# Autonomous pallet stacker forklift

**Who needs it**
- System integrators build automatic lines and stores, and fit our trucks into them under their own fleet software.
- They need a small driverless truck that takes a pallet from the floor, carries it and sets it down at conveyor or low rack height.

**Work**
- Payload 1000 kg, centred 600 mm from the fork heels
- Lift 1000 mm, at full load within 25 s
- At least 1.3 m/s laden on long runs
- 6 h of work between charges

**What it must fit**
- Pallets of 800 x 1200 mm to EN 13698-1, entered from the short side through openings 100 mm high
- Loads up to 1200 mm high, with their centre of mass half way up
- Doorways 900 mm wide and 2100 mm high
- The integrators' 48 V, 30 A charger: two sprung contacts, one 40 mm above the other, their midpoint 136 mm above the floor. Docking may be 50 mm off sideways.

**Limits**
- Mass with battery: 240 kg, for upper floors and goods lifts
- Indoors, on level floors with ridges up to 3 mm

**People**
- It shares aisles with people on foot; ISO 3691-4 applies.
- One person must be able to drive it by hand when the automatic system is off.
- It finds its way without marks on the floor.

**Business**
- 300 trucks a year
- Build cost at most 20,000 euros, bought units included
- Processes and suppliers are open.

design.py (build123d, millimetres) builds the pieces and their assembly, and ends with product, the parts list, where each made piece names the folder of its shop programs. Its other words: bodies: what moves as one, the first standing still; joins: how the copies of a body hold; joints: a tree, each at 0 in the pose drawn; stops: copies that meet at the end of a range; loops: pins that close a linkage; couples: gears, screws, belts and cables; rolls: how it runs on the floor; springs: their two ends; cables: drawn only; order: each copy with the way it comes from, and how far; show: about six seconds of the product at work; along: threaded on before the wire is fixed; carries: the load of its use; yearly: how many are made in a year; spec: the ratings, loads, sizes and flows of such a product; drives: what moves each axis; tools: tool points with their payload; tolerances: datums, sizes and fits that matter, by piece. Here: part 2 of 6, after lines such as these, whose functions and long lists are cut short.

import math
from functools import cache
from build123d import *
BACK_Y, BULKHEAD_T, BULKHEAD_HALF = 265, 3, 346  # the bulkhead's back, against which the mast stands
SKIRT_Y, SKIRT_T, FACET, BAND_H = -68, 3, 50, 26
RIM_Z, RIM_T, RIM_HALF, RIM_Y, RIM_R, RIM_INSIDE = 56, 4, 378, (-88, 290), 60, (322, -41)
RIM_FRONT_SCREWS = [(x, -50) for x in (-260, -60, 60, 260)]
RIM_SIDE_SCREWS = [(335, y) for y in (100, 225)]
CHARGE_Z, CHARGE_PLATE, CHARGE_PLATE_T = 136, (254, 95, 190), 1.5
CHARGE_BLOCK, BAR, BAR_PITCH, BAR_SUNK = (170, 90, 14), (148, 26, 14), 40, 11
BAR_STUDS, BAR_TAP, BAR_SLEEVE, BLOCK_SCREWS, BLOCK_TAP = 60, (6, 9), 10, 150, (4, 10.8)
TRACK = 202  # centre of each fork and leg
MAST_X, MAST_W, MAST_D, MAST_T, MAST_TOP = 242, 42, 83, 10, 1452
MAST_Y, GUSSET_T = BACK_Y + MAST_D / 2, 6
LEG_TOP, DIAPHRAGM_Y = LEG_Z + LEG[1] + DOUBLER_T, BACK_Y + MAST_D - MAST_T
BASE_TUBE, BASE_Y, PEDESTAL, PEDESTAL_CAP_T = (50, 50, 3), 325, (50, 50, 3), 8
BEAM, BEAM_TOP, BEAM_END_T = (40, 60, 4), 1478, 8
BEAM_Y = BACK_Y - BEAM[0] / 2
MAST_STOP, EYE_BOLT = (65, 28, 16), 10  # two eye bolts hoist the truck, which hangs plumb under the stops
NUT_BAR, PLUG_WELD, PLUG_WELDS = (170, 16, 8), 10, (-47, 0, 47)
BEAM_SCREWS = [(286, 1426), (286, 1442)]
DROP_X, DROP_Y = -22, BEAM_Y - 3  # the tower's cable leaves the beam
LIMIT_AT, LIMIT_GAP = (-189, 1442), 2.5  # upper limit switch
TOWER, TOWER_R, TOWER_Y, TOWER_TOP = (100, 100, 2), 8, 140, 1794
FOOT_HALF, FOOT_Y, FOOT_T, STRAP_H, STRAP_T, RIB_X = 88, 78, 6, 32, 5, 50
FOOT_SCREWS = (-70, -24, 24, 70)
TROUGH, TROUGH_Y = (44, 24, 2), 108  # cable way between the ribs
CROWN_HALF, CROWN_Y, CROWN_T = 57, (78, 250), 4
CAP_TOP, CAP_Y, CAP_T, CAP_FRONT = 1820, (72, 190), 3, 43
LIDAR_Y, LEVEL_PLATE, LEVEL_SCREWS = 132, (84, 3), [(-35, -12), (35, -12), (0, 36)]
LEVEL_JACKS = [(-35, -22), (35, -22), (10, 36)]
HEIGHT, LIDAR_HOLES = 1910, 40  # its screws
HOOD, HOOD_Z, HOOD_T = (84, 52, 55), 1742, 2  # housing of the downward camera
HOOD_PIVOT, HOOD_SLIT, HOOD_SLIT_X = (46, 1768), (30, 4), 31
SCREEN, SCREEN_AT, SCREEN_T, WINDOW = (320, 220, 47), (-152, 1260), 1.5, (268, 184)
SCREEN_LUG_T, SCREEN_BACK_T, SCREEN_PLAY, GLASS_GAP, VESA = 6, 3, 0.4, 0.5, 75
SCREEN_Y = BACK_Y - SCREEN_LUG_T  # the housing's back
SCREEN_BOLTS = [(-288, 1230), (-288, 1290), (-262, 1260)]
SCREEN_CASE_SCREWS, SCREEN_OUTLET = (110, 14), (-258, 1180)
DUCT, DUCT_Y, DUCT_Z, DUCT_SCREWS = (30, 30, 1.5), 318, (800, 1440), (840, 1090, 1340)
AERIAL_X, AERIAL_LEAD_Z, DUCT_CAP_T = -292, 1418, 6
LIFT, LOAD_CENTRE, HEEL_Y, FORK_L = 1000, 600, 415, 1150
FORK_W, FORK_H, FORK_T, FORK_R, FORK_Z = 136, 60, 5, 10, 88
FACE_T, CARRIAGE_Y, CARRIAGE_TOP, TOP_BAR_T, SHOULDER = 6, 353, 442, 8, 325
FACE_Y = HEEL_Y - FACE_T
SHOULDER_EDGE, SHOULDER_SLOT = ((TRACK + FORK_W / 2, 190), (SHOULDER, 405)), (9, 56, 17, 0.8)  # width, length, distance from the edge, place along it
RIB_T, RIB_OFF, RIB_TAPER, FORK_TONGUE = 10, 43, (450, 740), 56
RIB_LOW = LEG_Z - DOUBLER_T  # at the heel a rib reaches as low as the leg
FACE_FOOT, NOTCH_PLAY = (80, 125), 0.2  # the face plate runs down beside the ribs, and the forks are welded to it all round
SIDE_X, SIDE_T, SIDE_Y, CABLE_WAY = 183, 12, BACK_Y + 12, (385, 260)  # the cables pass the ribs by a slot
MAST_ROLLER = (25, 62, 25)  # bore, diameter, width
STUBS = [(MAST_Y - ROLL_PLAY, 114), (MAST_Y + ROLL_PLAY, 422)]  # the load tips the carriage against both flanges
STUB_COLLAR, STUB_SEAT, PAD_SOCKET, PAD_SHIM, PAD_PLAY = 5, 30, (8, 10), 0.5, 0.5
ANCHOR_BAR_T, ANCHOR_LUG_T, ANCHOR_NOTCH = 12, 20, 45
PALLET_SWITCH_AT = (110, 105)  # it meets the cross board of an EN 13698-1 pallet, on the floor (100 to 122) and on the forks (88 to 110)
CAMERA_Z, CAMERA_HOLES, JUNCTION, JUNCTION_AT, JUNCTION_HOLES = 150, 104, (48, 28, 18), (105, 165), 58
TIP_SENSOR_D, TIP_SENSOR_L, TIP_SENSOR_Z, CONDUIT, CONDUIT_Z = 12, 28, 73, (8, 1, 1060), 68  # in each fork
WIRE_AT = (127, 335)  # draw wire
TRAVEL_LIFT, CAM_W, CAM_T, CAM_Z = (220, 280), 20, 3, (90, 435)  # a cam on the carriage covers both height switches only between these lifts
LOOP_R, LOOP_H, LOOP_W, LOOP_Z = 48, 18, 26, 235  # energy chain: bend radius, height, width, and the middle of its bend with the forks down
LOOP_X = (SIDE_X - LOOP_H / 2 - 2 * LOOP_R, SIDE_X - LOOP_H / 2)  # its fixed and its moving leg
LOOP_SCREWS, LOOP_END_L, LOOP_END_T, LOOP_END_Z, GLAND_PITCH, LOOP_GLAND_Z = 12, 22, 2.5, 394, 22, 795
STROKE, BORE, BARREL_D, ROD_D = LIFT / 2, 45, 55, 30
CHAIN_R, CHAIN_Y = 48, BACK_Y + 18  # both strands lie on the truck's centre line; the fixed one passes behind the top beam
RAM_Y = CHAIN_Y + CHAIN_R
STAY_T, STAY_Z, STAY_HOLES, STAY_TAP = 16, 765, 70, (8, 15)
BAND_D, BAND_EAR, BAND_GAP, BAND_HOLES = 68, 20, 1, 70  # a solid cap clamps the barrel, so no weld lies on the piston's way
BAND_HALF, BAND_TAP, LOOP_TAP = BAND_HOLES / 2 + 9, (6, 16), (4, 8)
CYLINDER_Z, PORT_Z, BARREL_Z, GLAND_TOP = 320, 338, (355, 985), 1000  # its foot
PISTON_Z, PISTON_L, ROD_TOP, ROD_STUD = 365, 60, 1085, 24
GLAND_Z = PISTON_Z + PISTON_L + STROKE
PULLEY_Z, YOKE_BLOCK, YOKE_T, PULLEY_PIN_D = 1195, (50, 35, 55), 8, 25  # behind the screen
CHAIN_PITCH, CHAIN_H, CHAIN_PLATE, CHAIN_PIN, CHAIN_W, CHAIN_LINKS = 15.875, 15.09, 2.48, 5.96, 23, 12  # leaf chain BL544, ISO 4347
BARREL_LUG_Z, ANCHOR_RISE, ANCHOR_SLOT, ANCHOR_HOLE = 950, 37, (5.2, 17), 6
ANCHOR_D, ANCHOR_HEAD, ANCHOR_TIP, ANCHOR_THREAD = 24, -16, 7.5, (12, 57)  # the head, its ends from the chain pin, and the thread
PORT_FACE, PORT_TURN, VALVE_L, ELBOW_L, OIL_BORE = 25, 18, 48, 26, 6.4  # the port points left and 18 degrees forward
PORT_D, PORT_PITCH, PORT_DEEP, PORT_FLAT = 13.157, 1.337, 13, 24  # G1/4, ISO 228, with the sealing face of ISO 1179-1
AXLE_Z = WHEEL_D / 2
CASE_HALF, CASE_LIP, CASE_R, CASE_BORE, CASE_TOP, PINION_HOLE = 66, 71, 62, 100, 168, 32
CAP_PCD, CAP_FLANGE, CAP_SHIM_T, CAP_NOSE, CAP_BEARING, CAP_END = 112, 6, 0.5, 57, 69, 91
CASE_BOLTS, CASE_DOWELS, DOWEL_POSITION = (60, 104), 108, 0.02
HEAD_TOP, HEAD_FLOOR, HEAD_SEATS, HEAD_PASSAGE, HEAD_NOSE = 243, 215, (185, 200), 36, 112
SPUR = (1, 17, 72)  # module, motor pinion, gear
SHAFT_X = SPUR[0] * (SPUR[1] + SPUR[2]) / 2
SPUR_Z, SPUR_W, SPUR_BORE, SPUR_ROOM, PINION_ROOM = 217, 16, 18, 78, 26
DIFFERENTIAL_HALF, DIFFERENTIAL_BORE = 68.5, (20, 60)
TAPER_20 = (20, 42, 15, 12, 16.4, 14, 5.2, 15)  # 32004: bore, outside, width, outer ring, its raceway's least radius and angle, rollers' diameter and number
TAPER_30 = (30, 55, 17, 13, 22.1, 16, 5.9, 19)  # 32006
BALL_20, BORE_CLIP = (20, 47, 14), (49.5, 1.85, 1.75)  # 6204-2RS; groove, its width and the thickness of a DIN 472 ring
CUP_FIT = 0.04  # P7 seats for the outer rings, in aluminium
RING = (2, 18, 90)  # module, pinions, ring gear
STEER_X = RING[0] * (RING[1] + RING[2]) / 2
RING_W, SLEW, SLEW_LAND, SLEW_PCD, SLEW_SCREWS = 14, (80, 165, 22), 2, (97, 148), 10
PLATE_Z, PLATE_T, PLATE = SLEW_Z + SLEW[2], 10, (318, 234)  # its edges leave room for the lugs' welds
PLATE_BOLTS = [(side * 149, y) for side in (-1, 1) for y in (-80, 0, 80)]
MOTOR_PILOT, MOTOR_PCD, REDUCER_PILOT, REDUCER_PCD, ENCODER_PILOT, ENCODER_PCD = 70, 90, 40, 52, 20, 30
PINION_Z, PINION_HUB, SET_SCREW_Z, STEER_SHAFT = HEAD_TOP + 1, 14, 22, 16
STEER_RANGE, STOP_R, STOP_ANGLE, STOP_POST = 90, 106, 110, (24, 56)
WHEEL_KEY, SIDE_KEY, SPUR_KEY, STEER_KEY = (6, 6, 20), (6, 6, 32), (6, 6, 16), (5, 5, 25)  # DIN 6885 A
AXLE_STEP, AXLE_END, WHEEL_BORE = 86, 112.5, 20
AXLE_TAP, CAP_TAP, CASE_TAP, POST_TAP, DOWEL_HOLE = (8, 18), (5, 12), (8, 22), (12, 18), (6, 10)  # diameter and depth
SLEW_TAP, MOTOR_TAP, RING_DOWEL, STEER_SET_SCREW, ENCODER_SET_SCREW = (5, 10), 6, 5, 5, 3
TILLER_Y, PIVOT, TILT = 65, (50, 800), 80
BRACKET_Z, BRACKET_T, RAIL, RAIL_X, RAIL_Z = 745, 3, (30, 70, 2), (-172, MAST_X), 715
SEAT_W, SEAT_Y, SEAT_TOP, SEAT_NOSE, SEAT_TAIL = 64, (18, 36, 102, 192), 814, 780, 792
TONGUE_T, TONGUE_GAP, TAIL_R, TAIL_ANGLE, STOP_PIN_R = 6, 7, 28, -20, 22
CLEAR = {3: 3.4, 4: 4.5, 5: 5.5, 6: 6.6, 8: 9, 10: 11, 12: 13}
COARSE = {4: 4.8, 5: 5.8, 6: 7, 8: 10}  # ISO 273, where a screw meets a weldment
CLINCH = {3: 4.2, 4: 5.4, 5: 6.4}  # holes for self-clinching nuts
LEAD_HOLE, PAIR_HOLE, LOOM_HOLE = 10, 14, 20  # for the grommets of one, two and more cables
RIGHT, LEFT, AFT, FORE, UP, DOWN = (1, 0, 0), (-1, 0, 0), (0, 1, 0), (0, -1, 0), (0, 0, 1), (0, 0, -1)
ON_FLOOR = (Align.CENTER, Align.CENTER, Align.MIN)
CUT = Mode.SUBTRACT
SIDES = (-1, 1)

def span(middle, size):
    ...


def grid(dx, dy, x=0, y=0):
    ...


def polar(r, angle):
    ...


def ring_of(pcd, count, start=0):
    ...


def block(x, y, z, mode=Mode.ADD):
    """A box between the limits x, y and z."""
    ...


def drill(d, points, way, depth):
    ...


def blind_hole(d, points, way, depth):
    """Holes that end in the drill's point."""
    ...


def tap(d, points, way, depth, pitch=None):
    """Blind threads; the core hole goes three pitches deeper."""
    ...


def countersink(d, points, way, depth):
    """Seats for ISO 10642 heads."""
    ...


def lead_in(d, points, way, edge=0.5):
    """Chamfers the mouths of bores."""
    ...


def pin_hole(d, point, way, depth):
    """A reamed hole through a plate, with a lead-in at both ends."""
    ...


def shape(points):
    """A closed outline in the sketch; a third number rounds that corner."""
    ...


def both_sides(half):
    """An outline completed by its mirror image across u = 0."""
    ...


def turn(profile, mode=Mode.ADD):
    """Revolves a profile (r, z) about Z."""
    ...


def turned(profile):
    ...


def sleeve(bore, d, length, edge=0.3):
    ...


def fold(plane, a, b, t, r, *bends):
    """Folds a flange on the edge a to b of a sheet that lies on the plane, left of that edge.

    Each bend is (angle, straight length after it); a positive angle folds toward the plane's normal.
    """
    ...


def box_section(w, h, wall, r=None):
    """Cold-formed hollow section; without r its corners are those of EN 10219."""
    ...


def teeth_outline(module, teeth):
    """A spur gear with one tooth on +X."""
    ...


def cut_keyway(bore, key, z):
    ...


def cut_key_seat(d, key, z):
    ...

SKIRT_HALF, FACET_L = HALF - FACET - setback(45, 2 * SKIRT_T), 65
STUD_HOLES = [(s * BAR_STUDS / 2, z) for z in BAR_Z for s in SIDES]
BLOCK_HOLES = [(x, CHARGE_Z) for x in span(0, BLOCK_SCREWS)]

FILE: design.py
def make_skirt_band():
    with BuildPart() as band:
        with BuildSketch(Plane.XZ):
            add(shape(both_sides([(SKIRT_HALF, -BAND_H), (SKIRT_HALF, 0)])))
        extrude(amount=SKIRT_T)
        for s, ends in ((1, (-BAND_H, 0)), (-1, (0, -BAND_H))):
            fold(Plane.XZ, (s * SKIRT_HALF, ends[0]), (s * SKIRT_HALF, ends[1]), SKIRT_T, 2 * SKIRT_T, (-45, FACET_L))
    return band.part


def make_rim():
    x, y = RIM_INSIDE
    with BuildPart() as rim:
        with BuildSketch():
            add(shape(both_sides([(RIM_HALF, RIM_Y[0], RIM_R), (RIM_HALF, RIM_Y[1]), (x, RIM_Y[1], 5), (x, y, 15)])))
            with Locations(*RIM_FRONT_SCREWS, *[(s * u, v) for s in SIDES for u, v in RIM_SIDE_SCREWS]):
                Circle(CLEAR[6] / 2, mode=CUT)
        extrude(amount=-RIM_T)
    return rim.part


def make_charge_plate():
    half, low, high = CHARGE_PLATE[0] / 2, CHARGE_Z - CHARGE_BLOCK[1] / 2, CHARGE_PLATE[2]
    with BuildPart() as plate:
        with BuildSketch(Plane.XZ):
            add(shape(both_sides([(half, low, 4), (half, high, 4)])))
            with Locations((0, CHARGE_Z)):
                RectangleRounded(BAR_STUDS + 36, BAR_PITCH + 30, 6, mode=CUT)
            with Locations(*BLOCK_HOLES):
                Circle(CLEAR[4] / 2, mode=CUT)
        extrude(amount=CHARGE_PLATE_T)
    return plate.part


CHARGE_BLOCK_R, BAR_R, BAR_PLAY = 5, 3.5, 0.4


def make_charge_block():
    """Insulator for the two bars. Its back lies on z = 0."""
    w, h, t = CHARGE_BLOCK
    with BuildPart() as insulator:
        with BuildSketch():
            RectangleRounded(w, h, CHARGE_BLOCK_R)
        extrude(amount=t)
        with BuildSketch(Plane.XY.offset(t)):
            with GridLocations(0, BAR_PITCH, 1, 2):
                RectangleRounded(BAR[0] + BAR_PLAY, BAR[1] + BAR_PLAY, BAR_R)
        extrude(amount=-BAR_SUNK, mode=CUT)
        drill(BAR_SLEEVE + 0.2, [(x, z - CHARGE_Z, 0) for x, z in STUD_HOLES], UP, t)
        tap(BLOCK_TAP[0], [(x, 0, 0) for x, z in BLOCK_HOLES], UP, BLOCK_TAP[1])
    return insulator.part


def make_charge_bar():
    with BuildPart() as bar:
        with BuildSketch():
            RectangleRounded(BAR[0], BAR[1], BAR_R)
        extrude(amount=BAR[2])
        tap(BAR_TAP[0], [(x, 0, 0) for x in span(0, BAR_STUDS)], UP, BAR_TAP[1])
    return bar.part


# ---------------------------------------------------------------- top beam, tower, screen and duct

TROUGH_Z = BEAM_TOP - 17  # the cable's way from the tower into the beam


BEAM_CABLE_WAYS = [(PAIR_HOLE, (0, -BEAM[0] / 2, TROUGH_Z - BEAM_TOP), AFT), (PAIR_HOLE, (DROP_X, DROP_Y - BEAM_Y, -BEAM[1]), UP)]
LIMIT_HOLE = (12, (LIMIT_AT[0], BEAM[0] / 2, LIMIT_AT[1] - BEAM_TOP), FORE)


def make_beam():
    """Origin at the middle of its top."""
    d, h, wall = BEAM
    with BuildPart() as beam:
        with BuildSketch(Plane.YZ):
            with Locations((0, -h / 2)):
                box_section(*BEAM)
        extrude(amount=MAST_X, both=True)
        drill(COARSE[6], [(x, 0, 0) for x in FOOT_SCREWS], DOWN, wall)
        drill(PLUG_WELD, [(x, 0, 0) for x in PLUG_WELDS], DOWN, wall)  # the nut bar is welded through these, and ground flush
        for hole, point, way in [*BEAM_CABLE_WAYS, LIMIT_HOLE]:
            drill(hole, [point], way, wall)
    return beam.part


def make_nut_bar():
    """Lies inside the beam, under the tower's foot."""
    with BuildPart() as bar:
        Box(*NUT_BAR, align=(Align.CENTER, Align.CENTER, Align.MAX))
        drill(6, [(x, 0, 0) for x in FOOT_SCREWS], DOWN, NUT_BAR[2])
    return bar.part


def beam_end(side):
    with BuildPart() as end:
        with BuildSketch(Plane.YZ):
            add(shape([(BACK_Y - BEAM[0], BEAM_TOP - BEAM[1] - 2, 2), (301, BEAM_TOP - BEAM[1] - 2, 2), (301, BEAM_TOP, 2), (BACK_Y - BEAM[0], BEAM_TOP, 2)]))
        extrude(amount=side * BEAM_END_T)
        countersink(6, [(side * BEAM_END_T, y, z) for y, z in BEAM_SCREWS], (-side, 0, 0), BEAM_END_T)
    return end.part


def make_left_beam_end():
    return beam_end(-1)


def make_right_beam_end():
    return beam_end(1)


def make_mast_stop():
    """Lies in the corner of beam and beam end, on an upright. It bears the ram's full force should the limit switch fail."""
    with BuildPart() as stop:
        Box(*MAST_STOP, align=(Align.CENTER, Align.MIN, Align.MIN))
        drill(EYE_BOLT, [(0, MAST_STOP[1] / 2, 0)], UP, MAST_STOP[2])
    return stop.part


def make_tower_foot():
    with BuildPart() as foot:
        with BuildSketch():
            add(shape(both_sides([(FOOT_HALF, FOOT_Y, 3), (FOOT_HALF, BACK_Y, 3)])))
            with Locations((0, TOWER_Y)):
                SlotOverall(56, 28, rotation=90, mode=CUT)
            with Locations(*[(x, BEAM_Y) for x in FOOT_SCREWS]):
                Circle(CLEAR[6] / 2, mode=CUT)
        extrude(amount=FOOT_T)
    return foot.part


def make_tower_strap():
    with BuildPart() as strap:
        with BuildSketch(Plane.XZ):
            add(shape(both_sides([(FOOT_HALF - 2, -STRAP_H, 2), (FOOT_HALF - 2, 0)])))
            with Locations((0, TROUGH_Z - BEAM_TOP)):
                Circle(10, mode=CUT)
        extrude(amount=STRAP_T)
    return strap.part


STRAP_Y = BACK_Y - BEAM[0] - STRAP_T


def make_tower_rib():
    tip = FOOT_Y + 6 - STRAP_Y
    with BuildPart() as rib:
        with BuildSketch(Plane.YZ):
            with BuildLine():
                Polyline((tip, -5), (tip, 0), (0, 0), (0, -STRAP_H), (-20, -STRAP_H))
                RadiusArc((-20, -STRAP_H), (tip, -5), -300)
            make_face()
        extrude(amount=STRAP_T / 2, both=True)
    return rib.part


def make_trough():
    """Carries the cable from the tower to the beam. Origin at its top, against the strap."""
    w, h, t = TROUGH
    half, front, floor = w / 2 - 2 * t, TROUGH_Y - STRAP_Y + 2 * t, Plane.XY.offset(-h)
    with BuildPart() as trough:
        with BuildSketch(floor):
            add(shape(both_sides([(half, front), (half, 0)])))
        extrude(amount=t)
        for a, b in [((half, front + 1), (half, 0)), ((-half, 0), (-half, front + 1)), ((1 - half, front), (half - 1, front))]:
            fold(floor, a, b, t, t, (90, h - 2 * t))
    return trough.part


TOWER_L, CAMERA_LEAD_Z = TOWER_TOP - BEAM_TOP - FOOT_T, 1784
TOWER_OUTLET = (0, -TOWER[1] / 2, CAMERA_LEAD_Z - BEAM_TOP - FOOT_T)


def make_tower():
    with BuildPart() as tower:
        with BuildSketch():
            box_section(*TOWER, TOWER_R)
        extrude(amount=TOWER_L)
        drill(LEAD_HOLE, [TOWER_OUTLET], AFT, TOWER[2])
    return tower.part


def make_tower_crown():
    """Closes the tower and stands out behind it."""
    with BuildPart() as crown:
        with BuildSketch():
            add(shape(both_sides([(CROWN_HALF, CROWN_Y[0], 2), (CROWN_HALF, CROWN_Y[1], 6)])))
            with Locations((0, LIDAR_Y)):
                Circle(30, mode=CUT)
        extrude(amount=CROWN_T)
    return crown.part


def make_tower_cap():
    half, front, top = CROWN_HALF - CAP_T, CAP_Y[0] + 2 * CAP_T, Plane.XY.offset(-CAP_T)
    with BuildPart() as cap:
        with BuildSketch(top):
            add(shape(both_sides([(half, front), (half, CAP_Y[1])])))
            with Locations((0, LIDAR_Y)):
                Circle(12, mode=CUT)
            with Locations(*[(x, LIDAR_Y + y) for x, y in LEVEL_SCREWS]):
                Circle(1.5, mode=CUT)
        extrude(amount=CAP_T)
        for a, b in [((half, front + 1), (half, CAP_Y[1])), ((-half, CAP_Y[1]), (-half, front + 1))]:
            fold(top, a, b, CAP_T, CAP_T, (-90, CAP_TOP - TOWER_TOP - 2 * CAP_T))
        fold(top, (1 - half, front), (half - 1, front), CAP_T, CAP_T, (-90, CAP_FRONT - 2 * CAP_T))
        with BuildSketch(Plane.XZ.offset(-CAP_Y[0])):  # notch for the camera's lead
            with Locations((0, CAMERA_LEAD_Z - CAP_TOP - 10)):
                SlotOverall(36, 16, rotation=90)
        extrude(amount=-CAP_T, mode=CUT)
    return cap.part


def make_level_plate():
    with BuildPart() as plate:
        with BuildSketch():
            RectangleRounded(LEVEL_PLATE[0], LEVEL_PLATE[0] + 2, 6)
            Circle(10, mode=CUT)
            with Locations(*LEVEL_SCREWS):
                Circle(CLEAR[3] / 2, mode=CUT)
            with Locations(*LEVEL_JACKS):
                Circle(1.5, mode=CUT)
        extrude(amount=LEVEL_PLATE[1])
        countersink(3, [(x, y, 0) for x, y in grid(LIDAR_HOLES, LIDAR_HOLES)], UP, LEVEL_PLATE[1])
    return plate.part


def make_camera_hood():
    """Origin at the middle of its lower back edge."""
    w, d, h = HOOD
    half, front = w / 2 - 2 * HOOD_T, Plane.XZ.offset(d - HOOD_T)
    with BuildPart() as hood:
        with BuildSketch(front):
            add(shape(both_sides([(half, 0), (half, h - 2 * HOOD_T)])))
            with Locations(*[(s * HOOD_SLIT_X, h / 2) for s in SIDES]):
                SlotOverall(*HOOD_SLIT, rotation=90, mode=CUT)
        extrude(amount=HOOD_T)
        top = h - 2 * HOOD_T
        for a, b in [((half, 0), (half, top - 1)), ((-half, top - 1), (-half, 0)), ((half - 1, top), (1 - half, top))]:
            fold(front, a, b, HOOD_T, HOOD_T, (-90, d - 2 * HOOD_T))
        drill(CLEAR[5], [(-w / 2, HOOD_PIVOT[0] - CAP_Y[0], HOOD_PIVOT[1] - HOOD_Z)], RIGHT, w)
    return hood.part


def make_screen_lug():
    x, z = SCREEN_BOLTS[0][0], SCREEN_AT[1]
    with BuildPart() as lug:
        with BuildSketch(Plane.XZ):
            add(shape([(x - 12, z - 45, 6), (MAST_W - MAST_X - 10, z - 45, 3), (MAST_W - MAST_X - 10, z + 45, 3), (x - 12, z + 45, 6)]))
            with Locations(*SCREEN_BOLTS):
                Circle(CLEAR[5] / 2, mode=CUT)
        extrude(amount=SCREEN_LUG_T)
    return lug.part


def make_screen_case():
    """Origin at the middle of its open back."""
    w, h, d = SCREEN
    bend, front = 2 * SCREEN_T, Plane.XZ.offset(d - SCREEN_T)
    x, z = w / 2 - bend, h / 2 - bend
    with BuildPart() as case:
        with BuildSketch(front):
            Rectangle(2 * x, 2 * z)
            RectangleRounded(*WINDOW, 2, mode=CUT)
        extrude(amount=SCREEN_T)
        for s in SIDES:
            fold(front, (s * x, -s * (z - 0.5)), (s * x, s * (z - 0.5)), SCREEN_T, SCREEN_T, (-90, d - bend))
            fold(front, (s * (x - 0.5), s * z), (-s * (x - 0.5), s * z), SCREEN_T, SCREEN_T, (-90, d - bend))
        drill(CLEAR[4], [(s * SCREEN_CASE_SCREWS[0], -SCREEN_CASE_SCREWS[1], -h / 2) for s in SIDES], UP, h)
        drill(PAIR_HOLE, [(DROP_X - SCREEN_AT[0], DROP_Y - SCREEN_Y, h / 2)], DOWN, SCREEN_T)
    return case.part


def make_screen_back():
    w, h = SCREEN[0] - 2 * SCREEN_T - 1, SCREEN[1] - 2 * SCREEN_T - 2 * SCREEN_PLAY
    z, lip = h / 2 - 2 * SCREEN_BACK_T, SCREEN_CASE_SCREWS[0] + 9
    local = lambda points: [(u - SCREEN_AT[0], v - SCREEN_AT[1]) for u, v in points]
    with BuildPart() as back:
        with BuildSketch(Plane.XZ):
            RectangleRounded(w, 2 * z, 2)
            with Locations(*grid(VESA, VESA)):  # VESA 75
                Circle(CLEAR[4] / 2, mode=CUT)
            with Locations(*local(SCREEN_BOLTS)):
                Circle(CLINCH[5] / 2, mode=CUT)
            with Locations(*local([SCREEN_OUTLET])):
                Circle(LOOM_HOLE / 2, mode=CUT)
        extrude(amount=SCREEN_BACK_T)
        for s in SIDES:
            fold(Plane.XZ, (s * lip, s * z), (-s * lip, s * z), SCREEN_BACK_T, SCREEN_BACK_T, (90, 15))
            drill(CLINCH[4], [(u * SCREEN_CASE_SCREWS[0], -SCREEN_CASE_SCREWS[1], s * h / 2) for u in SIDES], (0, 0, -s), SCREEN_BACK_T)
    return back.part


def make_duct():
    """Cable cover on the left upright. Origin midway across its open side, at the floor."""
    w, d, t = DUCT
    half, outside = d / 2 - 2 * t, Plane.YZ.offset(-w)
    with BuildPart() as duct:
        with BuildSketch(outside):
            add(shape(both_sides([(half, DUCT_Z[0]), (half, DUCT_Z[1])])))
            with Locations(*[(0, z) for z in DUCT_SCREWS]):
                Circle(CLEAR[4] / 2, mode=CUT)
            with Locations((0, AERIAL_LEAD_Z)):
                Circle(LEAD_HOLE / 2, mode=CUT)
        extrude(amount=t)
        for s in SIDES:
            fold(outside, (s * half, DUCT_Z[s < 0]), (s * half, DUCT_Z[s > 0]), t, t, (90, w - 2 * t))
        block((-w + 8, 0), (-d / 2, 0), (SCREEN_OUTLET[1] - 45, SCREEN_OUTLET[1] + 12), CUT)
    return duct.part


def make_duct_cap():
    with BuildPart() as cap:
        with BuildSketch():
            add(shape([(0, -DUCT[1] / 2), (0, DUCT[1] / 2 + 4), (AERIAL_X + MAST_X - 13, DUCT[1] / 2 + 4, 6), (AERIAL_X + MAST_X - 13, -DUCT[1] / 2, 6)]))
            with Locations((AERIAL_X + MAST_X, 0)):
                Circle(3, mode=CUT)
        extrude(amount=DUCT_CAP_T)
    return cap.part


# ---------------------------------------------------------------- carriage and forks

FORK_TIP, FORK_UNDER, FORK_LOW = HEEL_Y + FORK_L, FORK_Z - FORK_T, FORK_Z - FORK_H


def make_fork():
    half, top = FORK_W / 2 - FORK_R - FORK_T, Plane.XY.offset(FORK_UNDER)
    with BuildPart() as fork:
        with BuildSketch(top):
            add(shape(both_sides([(RIB_OFF, HEEL_Y - FORK_TONGUE), (RIB_OFF, HEEL_Y), (half, HEEL_Y), (half, FORK_TIP)])))  # its tongue is welded between the ribs
        extrude(amount=FORK_T)
        for s, ends in ((1, (HEEL_Y, FORK_TIP)), (-1, (FORK_TIP, HEEL_Y))):
            fold(top, (s * half, ends[0]), (s * half, ends[1]), FORK_T, FORK_R, (-90, FORK_H - FORK_R - FORK_T))
        with BuildSketch(Plane.YZ):  # lead-in and hole at the tip
            add(shape([(FORK_TIP, FORK_Z - 22), (FORK_TIP - 50, FORK_LOW), (FORK_TIP, FORK_LOW)]))
            with Locations((FORK_TIP - 72, 44)):
                Circle(8)
        extrude(amount=FORK_W, both=True, mode=CUT)
    return fork.part


def make_fork_nose():
    half = FORK_W / 2 - FORK_T
    with BuildPart() as nose:
        with BuildSketch(Plane.XZ):
            add(shape(both_sides([(10, TIP_SENSOR_Z - 11, 5), (20, FORK_Z - 22, 5), (half - 0.3, FORK_Z - 22), (half - 0.3, FORK_UNDER, FORK_R)])))
            with Locations((0, TIP_SENSOR_Z)):
                Circle(TIP_SENSOR_D / 2, mode=CUT)
        extrude(amount=FORK_T)
    return nose.part


CONDUIT_X = TRACK - FORK_W / 2 + FORK_T + CONDUIT[0] / 2


def make_fork_conduit():
    """Leads a tip sensor's cable past the leg and the load roller."""
    d, wall, length = CONDUIT
    return plain_ring(d - 2 * wall, d, length)


def make_fork_rib():
    """Runs down behind the face plate and on inside the fork."""
    full, end = RIB_TAPER
    with BuildPart() as rib:
        with BuildSketch(Plane.YZ):
            add(shape([(CARRIAGE_Y, RIB_LOW, 20), (full, RIB_LOW), (end, FORK_UNDER - 20), (end, FORK_UNDER), (FACE_Y, FORK_UNDER), (FACE_Y, CARRIAGE_TOP),
                       (CARRIAGE_Y, CARRIAGE_TOP)]))
            with Locations(CABLE_WAY):
                SlotOverall(130, 22, rotation=90, mode=CUT)
        extrude(amount=RIB_T)
    return rib.part


def make_carriage_side():
    """Its foot rests on the leg when the forks are down; its top meets the mast stop."""
    with BuildPart() as side:
        with BuildSketch(Plane.YZ):
            add(shape([(SIDE_Y, LEG_TOP, 6), (CARRIAGE_Y - 10, LEG_TOP), (CARRIAGE_Y, FORK_Z), (FACE_Y, FORK_Z), (FACE_Y, CARRIAGE_TOP), (CARRIAGE_Y - 2, CARRIAGE_TOP),
                       (CARRIAGE_Y - 10, MAST_TOP - LIFT), (SIDE_Y, MAST_TOP - LIFT, 6), (SIDE_Y, 385, 15), (CARRIAGE_Y, 320, 30),
                       (CARRIAGE_Y, 216, 30), (SIDE_Y, 151, 15)]))
            with Locations(*STUBS):
                Circle(STUB_SEAT / 2 + 0.15, mode=CUT)
            with Locations(CABLE_WAY):
                SlotOverall(130, 22, rotation=90, mode=CUT)
            with Locations(*[(y, LOOP_END_Z) for y in span(MAST_Y, LOOP_SCREWS)]):
                Circle(LOOP_TAP[0] / 2, mode=CUT)
        extrude(amount=SIDE_T)
    return side.part


def make_height_cam():
    """Bridges the two noses of the right carriage side, in front of the height switches."""
    with BuildPart() as cam:
        with BuildSketch(Plane.XZ):
            add(shape(both_sides([(CAM_W / 2, z, 2) for z in CAM_Z])))
        extrude(amount=CAM_T)
    return cam.part


def make_face_plate():
    """Each fork's tongue and ribs pass through a notch in its lower edge."""
    low, high = (Vector(p) for p in SHOULDER_EDGE)
    wide, long, inset, share = SHOULDER_SLOT
    way = (high - low).normalized()
    slot, lean = low + (high - low) * share + Vector(-way.Y, way.X) * inset, math.degrees(math.atan2(way.X, way.Y))
    with BuildPart() as plate:
        with BuildSketch(Plane.XZ):
            add(shape(both_sides([(FACE_FOOT[0], FORK_Z, 20), (FACE_FOOT[1], FORK_LOW, 10), (low.X, FORK_LOW, 3), (low.X, low.Y, 40), (high.X, high.Y, 20),
                                  (high.X, CARRIAGE_TOP)])))
            with Locations(*[(s * TRACK, 0) for s in SIDES]):
                for half, top in ((RIB_OFF, FORK_Z), (RIB_OFF + RIB_T, FORK_UNDER + NOTCH_PLAY)):
                    Rectangle(2 * (half + NOTCH_PLAY), top, align=(Align.CENTER, Align.MIN), mode=CUT)
            with Locations(*[(s * (CONDUIT_X + LEAD_HOLE / 2), CONDUIT_Z) for s in SIDES]):  # for the tip sensors' leads
                SlotOverall(2 * LEAD_HOLE, LEAD_HOLE, mode=CUT)
            for s in SIDES:
                with Locations((s * slot.X, slot.Y)):
                    SlotOverall(long, wide, rotation=90 - s * lean, mode=CUT)
            with Locations((0, 275)):  # window
                RectangleRounded(270, 160, 40, mode=CUT)
            with Locations((0, CAMERA_Z)):
                SlotOverall(76, 20, mode=CUT)
            with Locations(*[(s * PALLET_SWITCH_AT[0], PALLET_SWITCH_AT[1]) for s in SIDES]):
                Circle(9, mode=CUT)
            with Locations(*[(x, CAMERA_Z) for x in span(0, CAMERA_HOLES)], *[(x, JUNCTION_AT[1]) for x in span(JUNCTION_AT[0], JUNCTION_HOLES)]):
                Circle(2, mode=CUT)
        extrude(amount=FACE_T)
    return plate.part


ANCHOR_BAR_L, ANCHOR_Y = 2 * (TRACK - RIB_OFF - RIB_T), RAM_Y + CHAIN_R
ANCHOR_BAR_Y = ANCHOR_Y - ANCHOR_D / 2

def make_top_bar():
    """Notched to pass the cylinder; its tongue takes the draw wire."""
    x, y = WIRE_AT
    notch = [(s * u, v, 8) for s in SIDES for u, v in [(ANCHOR_NOTCH + 20, CARRIAGE_Y), (ANCHOR_NOTCH, ANCHOR_BAR_Y)][::-s]]
    with BuildPart() as bar:
        with BuildSketch():
            add(shape([(-SHOULDER, FACE_Y - 18, 5), (-TRACK - 60, CARRIAGE_Y, 20), *notch, (x - 20, CARRIAGE_Y, 5), (x - 10, y - 12, 5), (x + 10, y - 12, 5),
                       (x + 20, CARRIAGE_Y, 5), (TRACK + 60, CARRIAGE_Y, 20), (SHOULDER, FACE_Y - 18, 5), (SHOULDER, HEEL_Y, 3), (-SHOULDER, HEEL_Y, 3)]))
            with Locations(WIRE_AT):
                Circle(2.5, mode=CUT)
            with Locations((0, ANCHOR_Y)):
                Circle(CLEAR[12] / 2, mode=CUT)
        extrude(amount=TOP_BAR_T)
    return bar.part


def make_anchor_bar():
    """Lies under the top bar, between the inner ribs; the chain's anchor passes through both."""
    with BuildPart() as bar:
        block(span(0, ANCHOR_BAR_L), (ANCHOR_BAR_Y, FACE_Y), (-ANCHOR_BAR_T, 0))
        drill(CLEAR[12], [(0, ANCHOR_Y, 0)], DOWN, ANCHOR_BAR_T)
    return bar.part


STUB_ROLLER = STUB_COLLAR + MAST_ROLLER[2]
STUB_END = STUB_ROLLER + 3.5
PAD_T = MAST_X - MAST_T - SIDE_X - SIDE_T - STUB_END - PAD_SHIM - PAD_PLAY
STUB = [(0, 3 - SIDE_T), (STUB_SEAT / 2, 3 - SIDE_T, 1), (STUB_SEAT / 2, 0), (18, 0), (18, STUB_COLLAR, 1), (12.49, STUB_COLLAR),
        (12.49, STUB_ROLLER + 0.1), (11.95, STUB_ROLLER + 0.1), (11.95, STUB_ROLLER + 1.4), (12.49, STUB_ROLLER + 1.4), (12.49, STUB_END, 0.4),
        (PAD_SOCKET[0] / 2, STUB_END, 0.4), (PAD_SOCKET[0] / 2, STUB_END - PAD_SOCKET[1]), (0, STUB_END - PAD_SOCKET[1])]
THRUST_PAD = [(0, -8), (4.015, -8, 0.5), (4.015, 0), (12.5, 0), (12.5, PAD_T, 0.8), (0, PAD_T)]


def make_stub():
    return turned(STUB)


def make_thrust_pad():
    return turned(THRUST_PAD)


# ---------------------------------------------------------------- lift cylinder

FOOT_L, GLAND_THREAD, GLAND_THREAD_L = BARREL_Z[0] - CYLINDER_Z, (50, 2, 22), 20
OIL_WAY, CROSS_WAY, OIL_WAY_L = 8, 6, PISTON_Z - PORT_Z + 5
CYLINDER_BASE = [(0, -PEDESTAL_CAP_T), (10, -PEDESTAL_CAP_T, 1), (10, 0), (BARREL_D / 2, 0, 1), (BARREL_D / 2, FOOT_L, 2.5), (BORE / 2 - 0.1, FOOT_L),
                 (BORE / 2 - 0.1, PISTON_Z - CYLINDER_Z, 1), (0, PISTON_Z - CYLINDER_Z)]
BARREL_L, BREATHER_D, BREATHER = BARREL_Z[1] - BARREL_Z[0], 3, (0, BARREL_D / 2, GLAND_Z - BARREL_Z[0] - 3)
GLAND_L, GLAND_SEAT = GLAND_TOP - GLAND_Z, BARREL_Z[1] - GLAND_Z
MOUTH_R, MOUTH_ANGLE = (GLAND_THREAD[0] - GLAND_THREAD[1]) / 2, 15  # the seal passes the thread untouched and enters the bore by a cone
BARREL_MOUTH = [(MOUTH_R, 0), (MOUTH_R, -GLAND_SEAT), (BORE / 2, -GLAND_SEAT - (MOUTH_R - BORE / 2) / math.tan(math.radians(MOUTH_ANGLE)))]
GLAND = [(17, 0, 0.5), (MOUTH_R - 0.05, 0, 1), (MOUTH_R - 0.05, GLAND_SEAT - GLAND_THREAD_L), (GLAND_THREAD[0] / 2, GLAND_SEAT - GLAND_THREAD_L + 1),
         (GLAND_THREAD[0] / 2, GLAND_SEAT - 3), (23.5, GLAND_SEAT - 3), (23.5, GLAND_SEAT), (29, GLAND_SEAT), (29, GLAND_L, 1), (19, GLAND_L, 0.5),
         (19, GLAND_L - 5), (15.3, GLAND_L - 5), (15.3, 30), (17, 30)]
SPANNER_HOLE, SPANNER_HOLES = (4, 6), [(x, 0, GLAND_L) for x in span(0, 48)]
PISTON_R, SEAL_GROOVE, GUIDE_GROOVE = BORE / 2 - 0.2, (6.6, 14), (20, 30)
PISTON = [(0, 2), (14, 2), (14, 0), (PISTON_R, 0, 1), (PISTON_R, SEAL_GROOVE[0]), (17.5, SEAL_GROOVE[0]), (17.5, SEAL_GROOVE[1]), (PISTON_R, SEAL_GROOVE[1]),
          (PISTON_R, GUIDE_GROOVE[0]), (21, GUIDE_GROOVE[0]), (21, GUIDE_GROOVE[1]), (PISTON_R, GUIDE_GROOVE[1]), (PISTON_R, PISTON_L, 1), (0, PISTON_L)]
ROD_L, ROD_THREAD = ROD_TOP - PISTON_Z - PISTON_L, (20, 1.5, ROD_STUD + 3)
ROD = [(0, -ROD_STUD), (10, -ROD_STUD, 1.2), (10, -3), (8.8, -3), (8.8, 0), (ROD_D / 2 - 0.04, 0, 1), (ROD_D / 2 - 0.04, ROD_L, 1), (8.8, ROD_L), (8.8, ROD_L + 3),
       (10, ROD_L + 3), (10, ROD_L + ROD_STUD, 1.2), (0, ROD_L + ROD_STUD)]
TREAD_R, PULLEY_W = round(CHAIN_R - CHAIN_H / 2 - 0.2, 1), CHAIN_W + 10
PULLEY = [(14, 0, 0.5), (CHAIN_R + 1, 0, 1), (CHAIN_R + 1, 4), (TREAD_R, 4), (TREAD_R, PULLEY_W - 4), (CHAIN_R + 1, PULLEY_W - 4),
          (CHAIN_R + 1, PULLEY_W, 1), (14, PULLEY_W, 0.5)]
YOKE_W = YOKE_BLOCK[1] + 2 * YOKE_T
PULLEY_PIN = [(0, -3), (16, -3, 0.5), (16, 0), (12.52, 0), (12.52, YOKE_T - 1), (12.48, YOKE_T), (12.48, YOKE_W + 0.2), (11.95, YOKE_W + 0.2),
              (11.95, YOKE_W + 1.5), (12.48, YOKE_W + 1.5), (12.48, YOKE_W + 5, 1), (0, YOKE_W + 5)]
ANCHOR_END, ANCHOR_SLOTS = -ANCHOR_RISE - 40, span(0, 4 * CHAIN_PLATE)  # the nuts set the forks' height and take up the chain's wear
ANCHOR = [(0, ANCHOR_END), (ANCHOR_THREAD[0] / 2, ANCHOR_END, 1.2), (ANCHOR_THREAD[0] / 2, ANCHOR_HEAD), (ANCHOR_D / 2, ANCHOR_HEAD, 0.5),
          (ANCHOR_D / 2, ANCHOR_TIP, 0.5), (0, ANCHOR_TIP)]


def make_cylinder_base():
    z = PORT_Z - CYLINDER_Z
    with BuildPart() as base:
        turn(CYLINDER_BASE)
        block((-BARREL_D, -PORT_FACE), span(0, BARREL_D), span(z, PORT_FLAT), CUT)  # sealing face
        tap(PORT_D, [(-PORT_FACE, 0, z)], RIGHT, PORT_DEEP, PORT_PITCH)
        drill(CROSS_WAY, [(-PORT_FACE, 0, z)], RIGHT, PORT_FACE)
        drill(OIL_WAY, [(0, 0, PISTON_Z - CYLINDER_Z)], DOWN, OIL_WAY_L)
    return base.part


def make_barrel():
    """Honed cylinder tube, H8, bored and threaded for the gland."""
    d, pitch, length = GLAND_THREAD
    with BuildPart() as barrel:
        with BuildSketch():
            Circle(BARREL_D / 2)
            Circle(BORE / 2, mode=CUT)
        extrude(amount=BARREL_L)
        turn([(r, BARREL_L + z) for r, z in [(0, 0), *BARREL_MOUTH, (0, BARREL_MOUTH[-1][1])]], CUT)
        drill(d, [(0, 0, BARREL_L)], DOWN, length)
        drill(BREATHER_D, [BREATHER], FORE, 8)
    return barrel.part


STAY_FACE, STAY_END = RAM_Y - BACK_Y - BAND_GAP, LOOP_X[0] - LOOP_H / 2
STAY_TAPS = [(STAY_TAP, [(x, 0, 0) for x in span(0, STAY_HOLES)], AFT), (BAND_TAP, [(x, STAY_FACE, 0) for x in span(0, BAND_HOLES)], FORE),
             (LOOP_TAP, [(STAY_END, y - BACK_Y, 0) for y in span(MAST_Y, LOOP_SCREWS)], LEFT)]


def barrel_stay_blank():
    with BuildPart() as blank:
        with BuildSketch():
            add(shape([(-BAND_HALF, 0, 3), (BAND_HALF, 0, 3), (STAY_END, 24, 5), (STAY_END, STAY_FACE, 3), (-BAND_HALF, STAY_FACE, 3)]))
            with Locations((0, RAM_Y - BACK_Y)):
                Circle(BARREL_D / 2, mode=CUT)
        extrude(amount=STAY_T / 2, both=True)
    return blank.part


def make_barrel_stay():
    """A saddle between bulkhead and barrel; its right end holds the energy chain. Origin on the bulkhead."""
    blank = barrel_stay_blank()
    with BuildPart() as stay:
        add(blank)
        for (d, depth), points, way in STAY_TAPS:
            tap(d, points, way, depth)
    return stay.part


BAND_SCREWS = [(x, BAND_EAR, 0) for x in span(0, BAND_HOLES)]


def barrel_strap_blank():
    with BuildPart() as blank:
        with BuildSketch() as outline:
            Circle(BAND_D / 2)
            Rectangle(BAND_D, BAND_D, align=(Align.CENTER, Align.MAX), mode=CUT)
            add(shape(both_sides([(BAND_HALF, 0), (BAND_HALF, BAND_EAR, 3)])))
            fillet(outline.vertices().filter_by(lambda v: abs(v.Y - BAND_EAR) < 0.01 and abs(v.X) < BAND_D / 2), 5)
            Circle(BARREL_D / 2, mode=CUT)
        extrude(amount=STAY_T / 2, both=True)
    return blank.part


def make_barrel_strap():
    """The clamp's cap, which takes the 1.4 kN that the chain's fixed end tips the barrel with; its screws get 6 N m. Origin on the barrel's axis."""
    blank = barrel_strap_blank()
    with BuildPart() as strap:
        add(blank)
        drill(CLEAR[6], BAND_SCREWS, FORE, BAND_EAR)
    return strap.part


def make_barrel_lug():
    """Holds the chain's fixed end. Origin on the barrel's axis, at the lug's top."""
    with BuildPart() as lug:
        with BuildSketch():
            add(shape([(8, -30), (CHAIN_R + 17, -14, 8), (CHAIN_R + 17, 14, 8), (8, 30)]))
            Circle(BARREL_D / 2 + 0.1, mode=CUT)
            with Locations((CHAIN_R, 0)):
                Circle(CLEAR[12] / 2, mode=CUT)
        extrude(amount=-ANCHOR_LUG_T)
    return lug.part


def make_gland():
    with BuildPart() as gland:
        turn(GLAND)
        blind_hole(SPANNER_HOLE[0], SPANNER_HOLES, DOWN, SPANNER_HOLE[1])
    return gland.part


def make_piston():
    with BuildPart() as piston:
        turn(PISTON)
        tap(ROD_THREAD[0], [(0, 0, PISTON_L)], DOWN, ROD_THREAD[2], ROD_THREAD[1])
    return piston.part


def make_rod():
    return turned(ROD)


def make_yoke_block():
    with BuildPart() as yoke:
        Box(*YOKE_BLOCK, align=ON_FLOOR)
        tap(ROD_THREAD[0], [(0, 0, 0)], UP, ROD_THREAD[2], ROD_THREAD[1])
    return yoke.part


def make_yoke_cheek():
    """Origin on the pulley's axis."""
    half = YOKE_BLOCK[0] / 2 - 3
    with BuildPart() as cheek:
        with BuildSketch(Plane.XZ):
            add(shape(both_sides([(half, ROD_TOP - PULLEY_Z + 15, 4), (half + 4, 26, 22)])))
        extrude(amount=YOKE_T)
        pin_hole(PULLEY_PIN_D, (0, 0, 0), FORE, YOKE_T)
    return cheek.part


def make_pulley():
    return turned(PULLEY)


def make_pulley_pin():
    return turned(PULLEY_PIN)


def make_chain_anchor():
    """A comb for the two pairs of plates of an inner link. Origin on the chain pin."""
    wide, deep = ANCHOR_SLOT
    with BuildPart() as anchor:
        turn(ANCHOR)
        for y in ANCHOR_SLOTS:
            block(span(0, ANCHOR_D), span(y, wide), (ANCHOR_TIP - deep, ANCHOR_TIP), CUT)
        drill(ANCHOR_HOLE, [(0, -ANCHOR_D / 2, 0)], AFT, ANCHOR_D)
    return anchor.part


# ---------------------------------------------------------------- drive module

CAP_SCREWS, CAP_ROOM = ring_of(CAP_PCD, 6), 2 * CASE_R + 4
CASE_DOWEL_AT = [(0, y) for y in span(0, CASE_DOWELS)]
HEAD_OUTLINE = [(-42, -CASE_R, 10), (42, -CASE_R, 15), (HEAD_NOSE, -8, 5), (HEAD_NOSE, 8, 5), (42, CASE_R, 15), (-42, CASE_R, 10)]


def make_gear_case():
    """The lower half of the housing, between the wheels. Its lip reaches out under the pinion's bearing. Origin on the axle."""
    top = CASE_TOP - AXLE_Z
    with BuildPart() as case:
        with BuildSketch(Plane.YZ.offset(-CASE_HALF)):
            Circle(CASE_R)
            Rectangle(2 * CASE_R, top, align=(Align.CENTER, Align.MIN))
            Circle(CASE_BORE / 2, mode=CUT)
        extrude(amount=CASE_HALF + CASE_LIP)
        block((CASE_HALF, CASE_LIP), span(0, CAP_ROOM), span(0, CAP_ROOM), CUT)
        drill(PINION_HOLE, [(SHAFT_X, 0, top)], DOWN, top)
        tap(CASE_TAP[0], [(x, y, top) for x, y in grid(*CASE_BOLTS)], DOWN, CASE_TAP[1])
        drill(DOWEL_HOLE[0], [(x, y, top) for x, y in CASE_DOWEL_AT], DOWN, DOWEL_HOLE[1])
        for s in SIDES:
            lead_in(CASE_BORE, [(s * CASE_HALF, 0, 0)], (-s, 0, 0))
            tap(CAP_TAP[0], [(s * CASE_HALF, y, z) for y, z in CAP_SCREWS], (-s, 0, 0), CAP_TAP[1])
    return case.part


def make_gear_head():
    """The upper half: pinion shaft bearings and spur stage. Its nose meets the steering stops. Origin on the steering axis, at the floor."""
    with BuildPart() as head:
        with BuildSketch(Plane.XY.offset(CASE_TOP)):
            add(shape(HEAD_OUTLINE))
            with Locations(*grid(*CASE_BOLTS)):
                Circle(CLEAR[8] / 2, mode=CUT)
            with Locations((SHAFT_X, 0)):
                Circle(HEAD_PASSAGE / 2, mode=CUT)
        extrude(amount=HEAD_TOP - CASE_TOP)
        drill(SPUR_ROOM, [(SHAFT_X, 0, HEAD_TOP)], DOWN, HEAD_TOP - HEAD_FLOOR)
        drill(PINION_ROOM, [(0, 0, HEAD_TOP)], DOWN, HEAD_TOP - HEAD_FLOOR)
        drill(TAPER_20[1] - CUP_FIT, [(SHAFT_X, 0, HEAD_TOP)], DOWN, HEAD_TOP - HEAD_SEATS[1])
        drill(TAPER_20[1] - CUP_FIT, [(SHAFT_X, 0, CASE_TOP)], UP, HEAD_SEATS[0] - CASE_TOP)
        for z, way in ((HEAD_TOP, DOWN), (CASE_TOP, UP)):
            drill(DOWEL_HOLE[0], [(x, y, z) for x, y in CASE_DOWEL_AT], way, DOWEL_HOLE[1])
    return head.part


CAP_FACE = CASE_HALF + CAP_SHIM_T
JOURNAL = AXLE_STEP - BALL_20[2]
CAP_SEAT, CAP_L, CUP_R = CAP_BEARING - CAP_FACE, CAP_END - CAP_FACE, (TAPER_30[1] - CUP_FIT) / 2
AXLE_CAP = [(CUP_R, CAP_NOSE - CAP_FACE, 0.5), (34, CAP_NOSE - CAP_FACE, 1), (34, -4.5), (CASE_BORE / 2 - 0.02, -4.5, 0.8), (CASE_BORE / 2 - 0.02, 0), (CASE_R, 0),
            (CASE_R, CAP_FLANGE, 0.5), (33, CAP_FLANGE), (33, CAP_L, 1), (BALL_20[1] / 2, CAP_L, 0.5), (BALL_20[1] / 2, JOURNAL - CAP_FACE),
            (21, JOURNAL - CAP_FACE), (21, CAP_SEAT), (CUP_R, CAP_SEAT)]
SHAFT_END, SHAFT_R = DIFFERENTIAL_HALF - DIFFERENTIAL_BORE[1] + 1, DIFFERENTIAL_BORE[0] / 2 - 0.015
HALF_SHAFT = [(0, SHAFT_END), (SHAFT_R, SHAFT_END, 1), (SHAFT_R, DIFFERENTIAL_HALF + 1), (13, DIFFERENTIAL_HALF + 1, 0.5), (13, JOURNAL, 0.5), (10.005, JOURNAL),
              (10.005, AXLE_STEP - 0.5), (WHEEL_BORE / 2 - 0.01, AXLE_STEP), (WHEEL_BORE / 2 - 0.01, AXLE_END, 0.5), (0, AXLE_END)]
AXLE_KEYS = [(WHEEL_BORE, WHEEL_KEY, (AXLE_STEP + AXLE_END) / 2), (DIFFERENTIAL_BORE[0], SIDE_KEY, SHAFT_END + 20)]


def make_axle_cap():
    """Carries one bearing of the differential's case inside, and a wheel bearing outside."""
    with BuildPart() as cap:
        turn(AXLE_CAP)
        drill(BORE_CLIP[0], [(0, 0, AXLE_STEP - CAP_FACE)], UP, BORE_CLIP[1])
        drill(CLEAR[5], [(x, y, 0) for x, y in CAP_SCREWS], UP, CAP_FLANGE)
    return cap.part


def make_cap_shim():
    """Its thickness, chosen on assembly, sets the bearings' play and the bevel gears' mesh."""
    with BuildPart() as shim:
        with BuildSketch():
            Circle(CASE_R)
            Circle(CASE_BORE / 2 + 0.3, mode=CUT)
            with Locations(*CAP_SCREWS):
                Circle(CLEAR[5] / 2, mode=CUT)
        extrude(amount=CAP_SHIM_T)
    return shim.part


def make_half_shaft():
    """Runs in its wheel bearing and its side gear. Origin at the middle of the differential."""
    with BuildPart() as shaft:
        turn(HALF_SHAFT)
        for d, key, z in AXLE_KEYS:
            cut_key_seat(d, key, z)
        tap(AXLE_TAP[0], [(0, 0, AXLE_END)], DOWN, AXLE_TAP[1])
    return shaft.part


WHEEL_WASHER = sleeve(CLEAR[8], 34, 4, 0.5)


def make_wheel_washer():
    return turned(WHEEL_WASHER)


def tip_r(module, teeth):
    return module * (teeth + 2) / 2


SPUR_HUB = SPUR_Z - HEAD_SEATS[1] - TAPER_20[2]
SPUR_GEAR = [(SPUR_BORE / 2, -SPUR_HUB, 0.4), (14, -SPUR_HUB), (14, 0), (tip_r(SPUR[0], SPUR[2]), 0), (tip_r(SPUR[0], SPUR[2]), SPUR_W), (SPUR_BORE / 2, SPUR_W, 0.4)]
RING_TOP, LAND_R = RING_W + SLEW_LAND, 57
RING_GEAR = [(13, 0, 0.5), (tip_r(RING[0], RING[2]), 0), (tip_r(RING[0], RING[2]), RING_W), (LAND_R, RING_W), (LAND_R, RING_TOP), (SLEW[0] / 2 - 0.02, RING_TOP),
             (SLEW[0] / 2 - 0.02, RING_TOP + 4, 0.8), (17.5, RING_TOP + 4, 0.5), (17.5, RING_TOP - 3), (13, RING_TOP - 3)]


def pinion_blank(bore, hub, length):
    return [(bore / 2, 0, 0.4), (tip_r(*RING[:2]), 0), (tip_r(*RING[:2]), RING_W), (hub / 2, RING_W), (hub / 2, length, 0.5), (bore / 2, length, 0.4)]


STEER_PINION, ENCODER_PINION = pinion_blank(STEER_SHAFT, 30, RING_W + PINION_HUB), pinion_blank(6, 22, RING_W + PINION_HUB + 4)
ENCODER_SET_Z = SET_SCREW_Z + 5


def gear(blank, module, teeth, width):
    """The blank with its rim, from z = 0 to width, replaced by teeth."""
    root = module * (teeth / 2 - 1.25)
    turn([(min(p[0], root - 0.5), *p[1:]) for p in blank])
    with BuildSketch() as rim:
        add(teeth_outline(module, teeth))
        Circle(root - 1, mode=CUT)
    extrude(rim.sketch, width)


def make_spur_gear():
    with BuildPart() as wheel:
        gear(SPUR_GEAR, SPUR[0], SPUR[2], SPUR_W)
        cut_keyway(SPUR_BORE, SPUR_KEY, (-SPUR_HUB, SPUR_W))
    return wheel.part


RING_COUNTERBORE, RING_SINK = 14, 10.5


def make_ring_gear():
    """Steering gear; it is also the lid of the spur stage. Its land carries the slewing ring's inner ring."""
    on_land = lambda points: [(x, y, RING_TOP) for x, y in points]
    with BuildPart() as wheel:
        gear(RING_GEAR, RING[0], RING[2], RING_W)
        drill(CLEAR[8], on_land(grid(*CASE_BOLTS)), DOWN, RING_TOP)
        drill(RING_COUNTERBORE, on_land(grid(*CASE_BOLTS)), DOWN, RING_SINK)
        blind_hole(DOWEL_HOLE[0], [(x, y, 0) for x, y in CASE_DOWEL_AT], UP, DOWEL_HOLE[1])
        tap(SLEW_TAP[0], on_land(ring_of(SLEW_PCD[0], SLEW_SCREWS)), DOWN, SLEW_TAP[1])
    return wheel.part


def make_steer_pinion():
    with BuildPart() as pinion:
        gear(STEER_PINION, *RING[:2], RING_W)
        cut_keyway(STEER_SHAFT, STEER_KEY, (0, RING_W + PINION_HUB))
        drill(STEER_SET_SCREW, [(0, 0, SET_SCREW_Z)], AFT, 16)
    return pinion.part


def make_encoder_pinion():
    with BuildPart() as pinion:
        gear(ENCODER_PINION, *RING[:2], RING_W)
        drill(ENCODER_SET_SCREW, [(0, 0, ENCODER_SET_Z)], AFT, 12)
    return pinion.part


STOP_AT_PLATE = [polar(STOP_R, s * STOP_ANGLE) for s in SIDES]
OUTER_RING_SCREWS = ring_of(SLEW_PCD[1], SLEW_SCREWS, 18)
OUTER_RING_DOWELS, PLATE_RELIEF = ring_of(SLEW[1] + RING_DOWEL + 0.02, 3, 60), (130, 1)  # the dowels centre the ring by its outside
MOTOR_SCREWS = ring_of(MOTOR_PCD, 4, 45)
REDUCER_SCREWS = [(STEER_X + x, y) for x, y in ring_of(REDUCER_PCD, 4, 45)]
ENCODER_SCREWS = [(x - STEER_X, y) for x, y in ring_of(ENCODER_PCD, 3, 180)]
PLATE_BORES = [(MOTOR_PILOT, 0), (REDUCER_PILOT, STEER_X), (ENCODER_PILOT, -STEER_X)]
STOP_POST_PROFILE = [(0, -STOP_POST[1]), (STOP_POST[0] / 2, -STOP_POST[1], 1), (STOP_POST[0] / 2, 0, 0.3), (0, 0)]


def make_drive_plate():
    """The fixed plate that carries the slewing ring, both motors and the encoder."""
    x, y = PLATE[0] / 2, PLATE[1] / 2
    with BuildPart() as plate:
        with BuildSketch():
            add(shape(both_sides([(60, -y, 20), (x, 18 - y, 10), (x, y - 18, 10), (60, y, 20)])))
            for d, at in PLATE_BORES:
                with Locations((at, 0)):
                    Circle(d / 2, mode=CUT)
            for d, points in [(CLEAR[8], PLATE_BOLTS), (CLEAR[12], STOP_AT_PLATE), (CLEAR[5], OUTER_RING_SCREWS + REDUCER_SCREWS), (CLEAR[3], ENCODER_SCREWS),
                              (MOTOR_TAP, MOTOR_SCREWS), (RING_DOWEL, OUTER_RING_DOWELS)]:
                with Locations(*points):
                    Circle(d / 2, mode=CUT)
        extrude(amount=PLATE_T)
        drill(PLATE_RELIEF[0], [(0, 0, 0)], UP, PLATE_RELIEF[1])  # clears the inner ring
    return plate.part


def make_stop_post():
    with BuildPart() as post:
        turn(STOP_POST_PROFILE)
        tap(POST_TAP[0], [(0, 0, 0)], DOWN, POST_TAP[1])
    return post.part


# ---------------------------------------------------------------- tiller

STOP_PIN = (PIVOT[0] + STOP_PIN_R, PIVOT[1])
SEAT_OUTLINE = both_sides([(SEAT_W / 2, SEAT_Y[0], 16), (SEAT_W / 2, SEAT_Y[3], 4)])
SEAT_SLOT_R = 6.5


def seat_side():
    """The flat top stops the tiller upright; the round in front of it clears the hub as it tilts."""
    nose, front, back, tail = SEAT_Y
    return shape([(nose, BRACKET_Z), (tail, BRACKET_Z), (tail, SEAT_TAIL), (back, SEAT_TAIL, 8.5), (back, SEAT_TOP), (front + 0.4, SEAT_TOP, 16),
                  (front + 0.4, SEAT_NOSE, 8.5), (nose, SEAT_NOSE)])
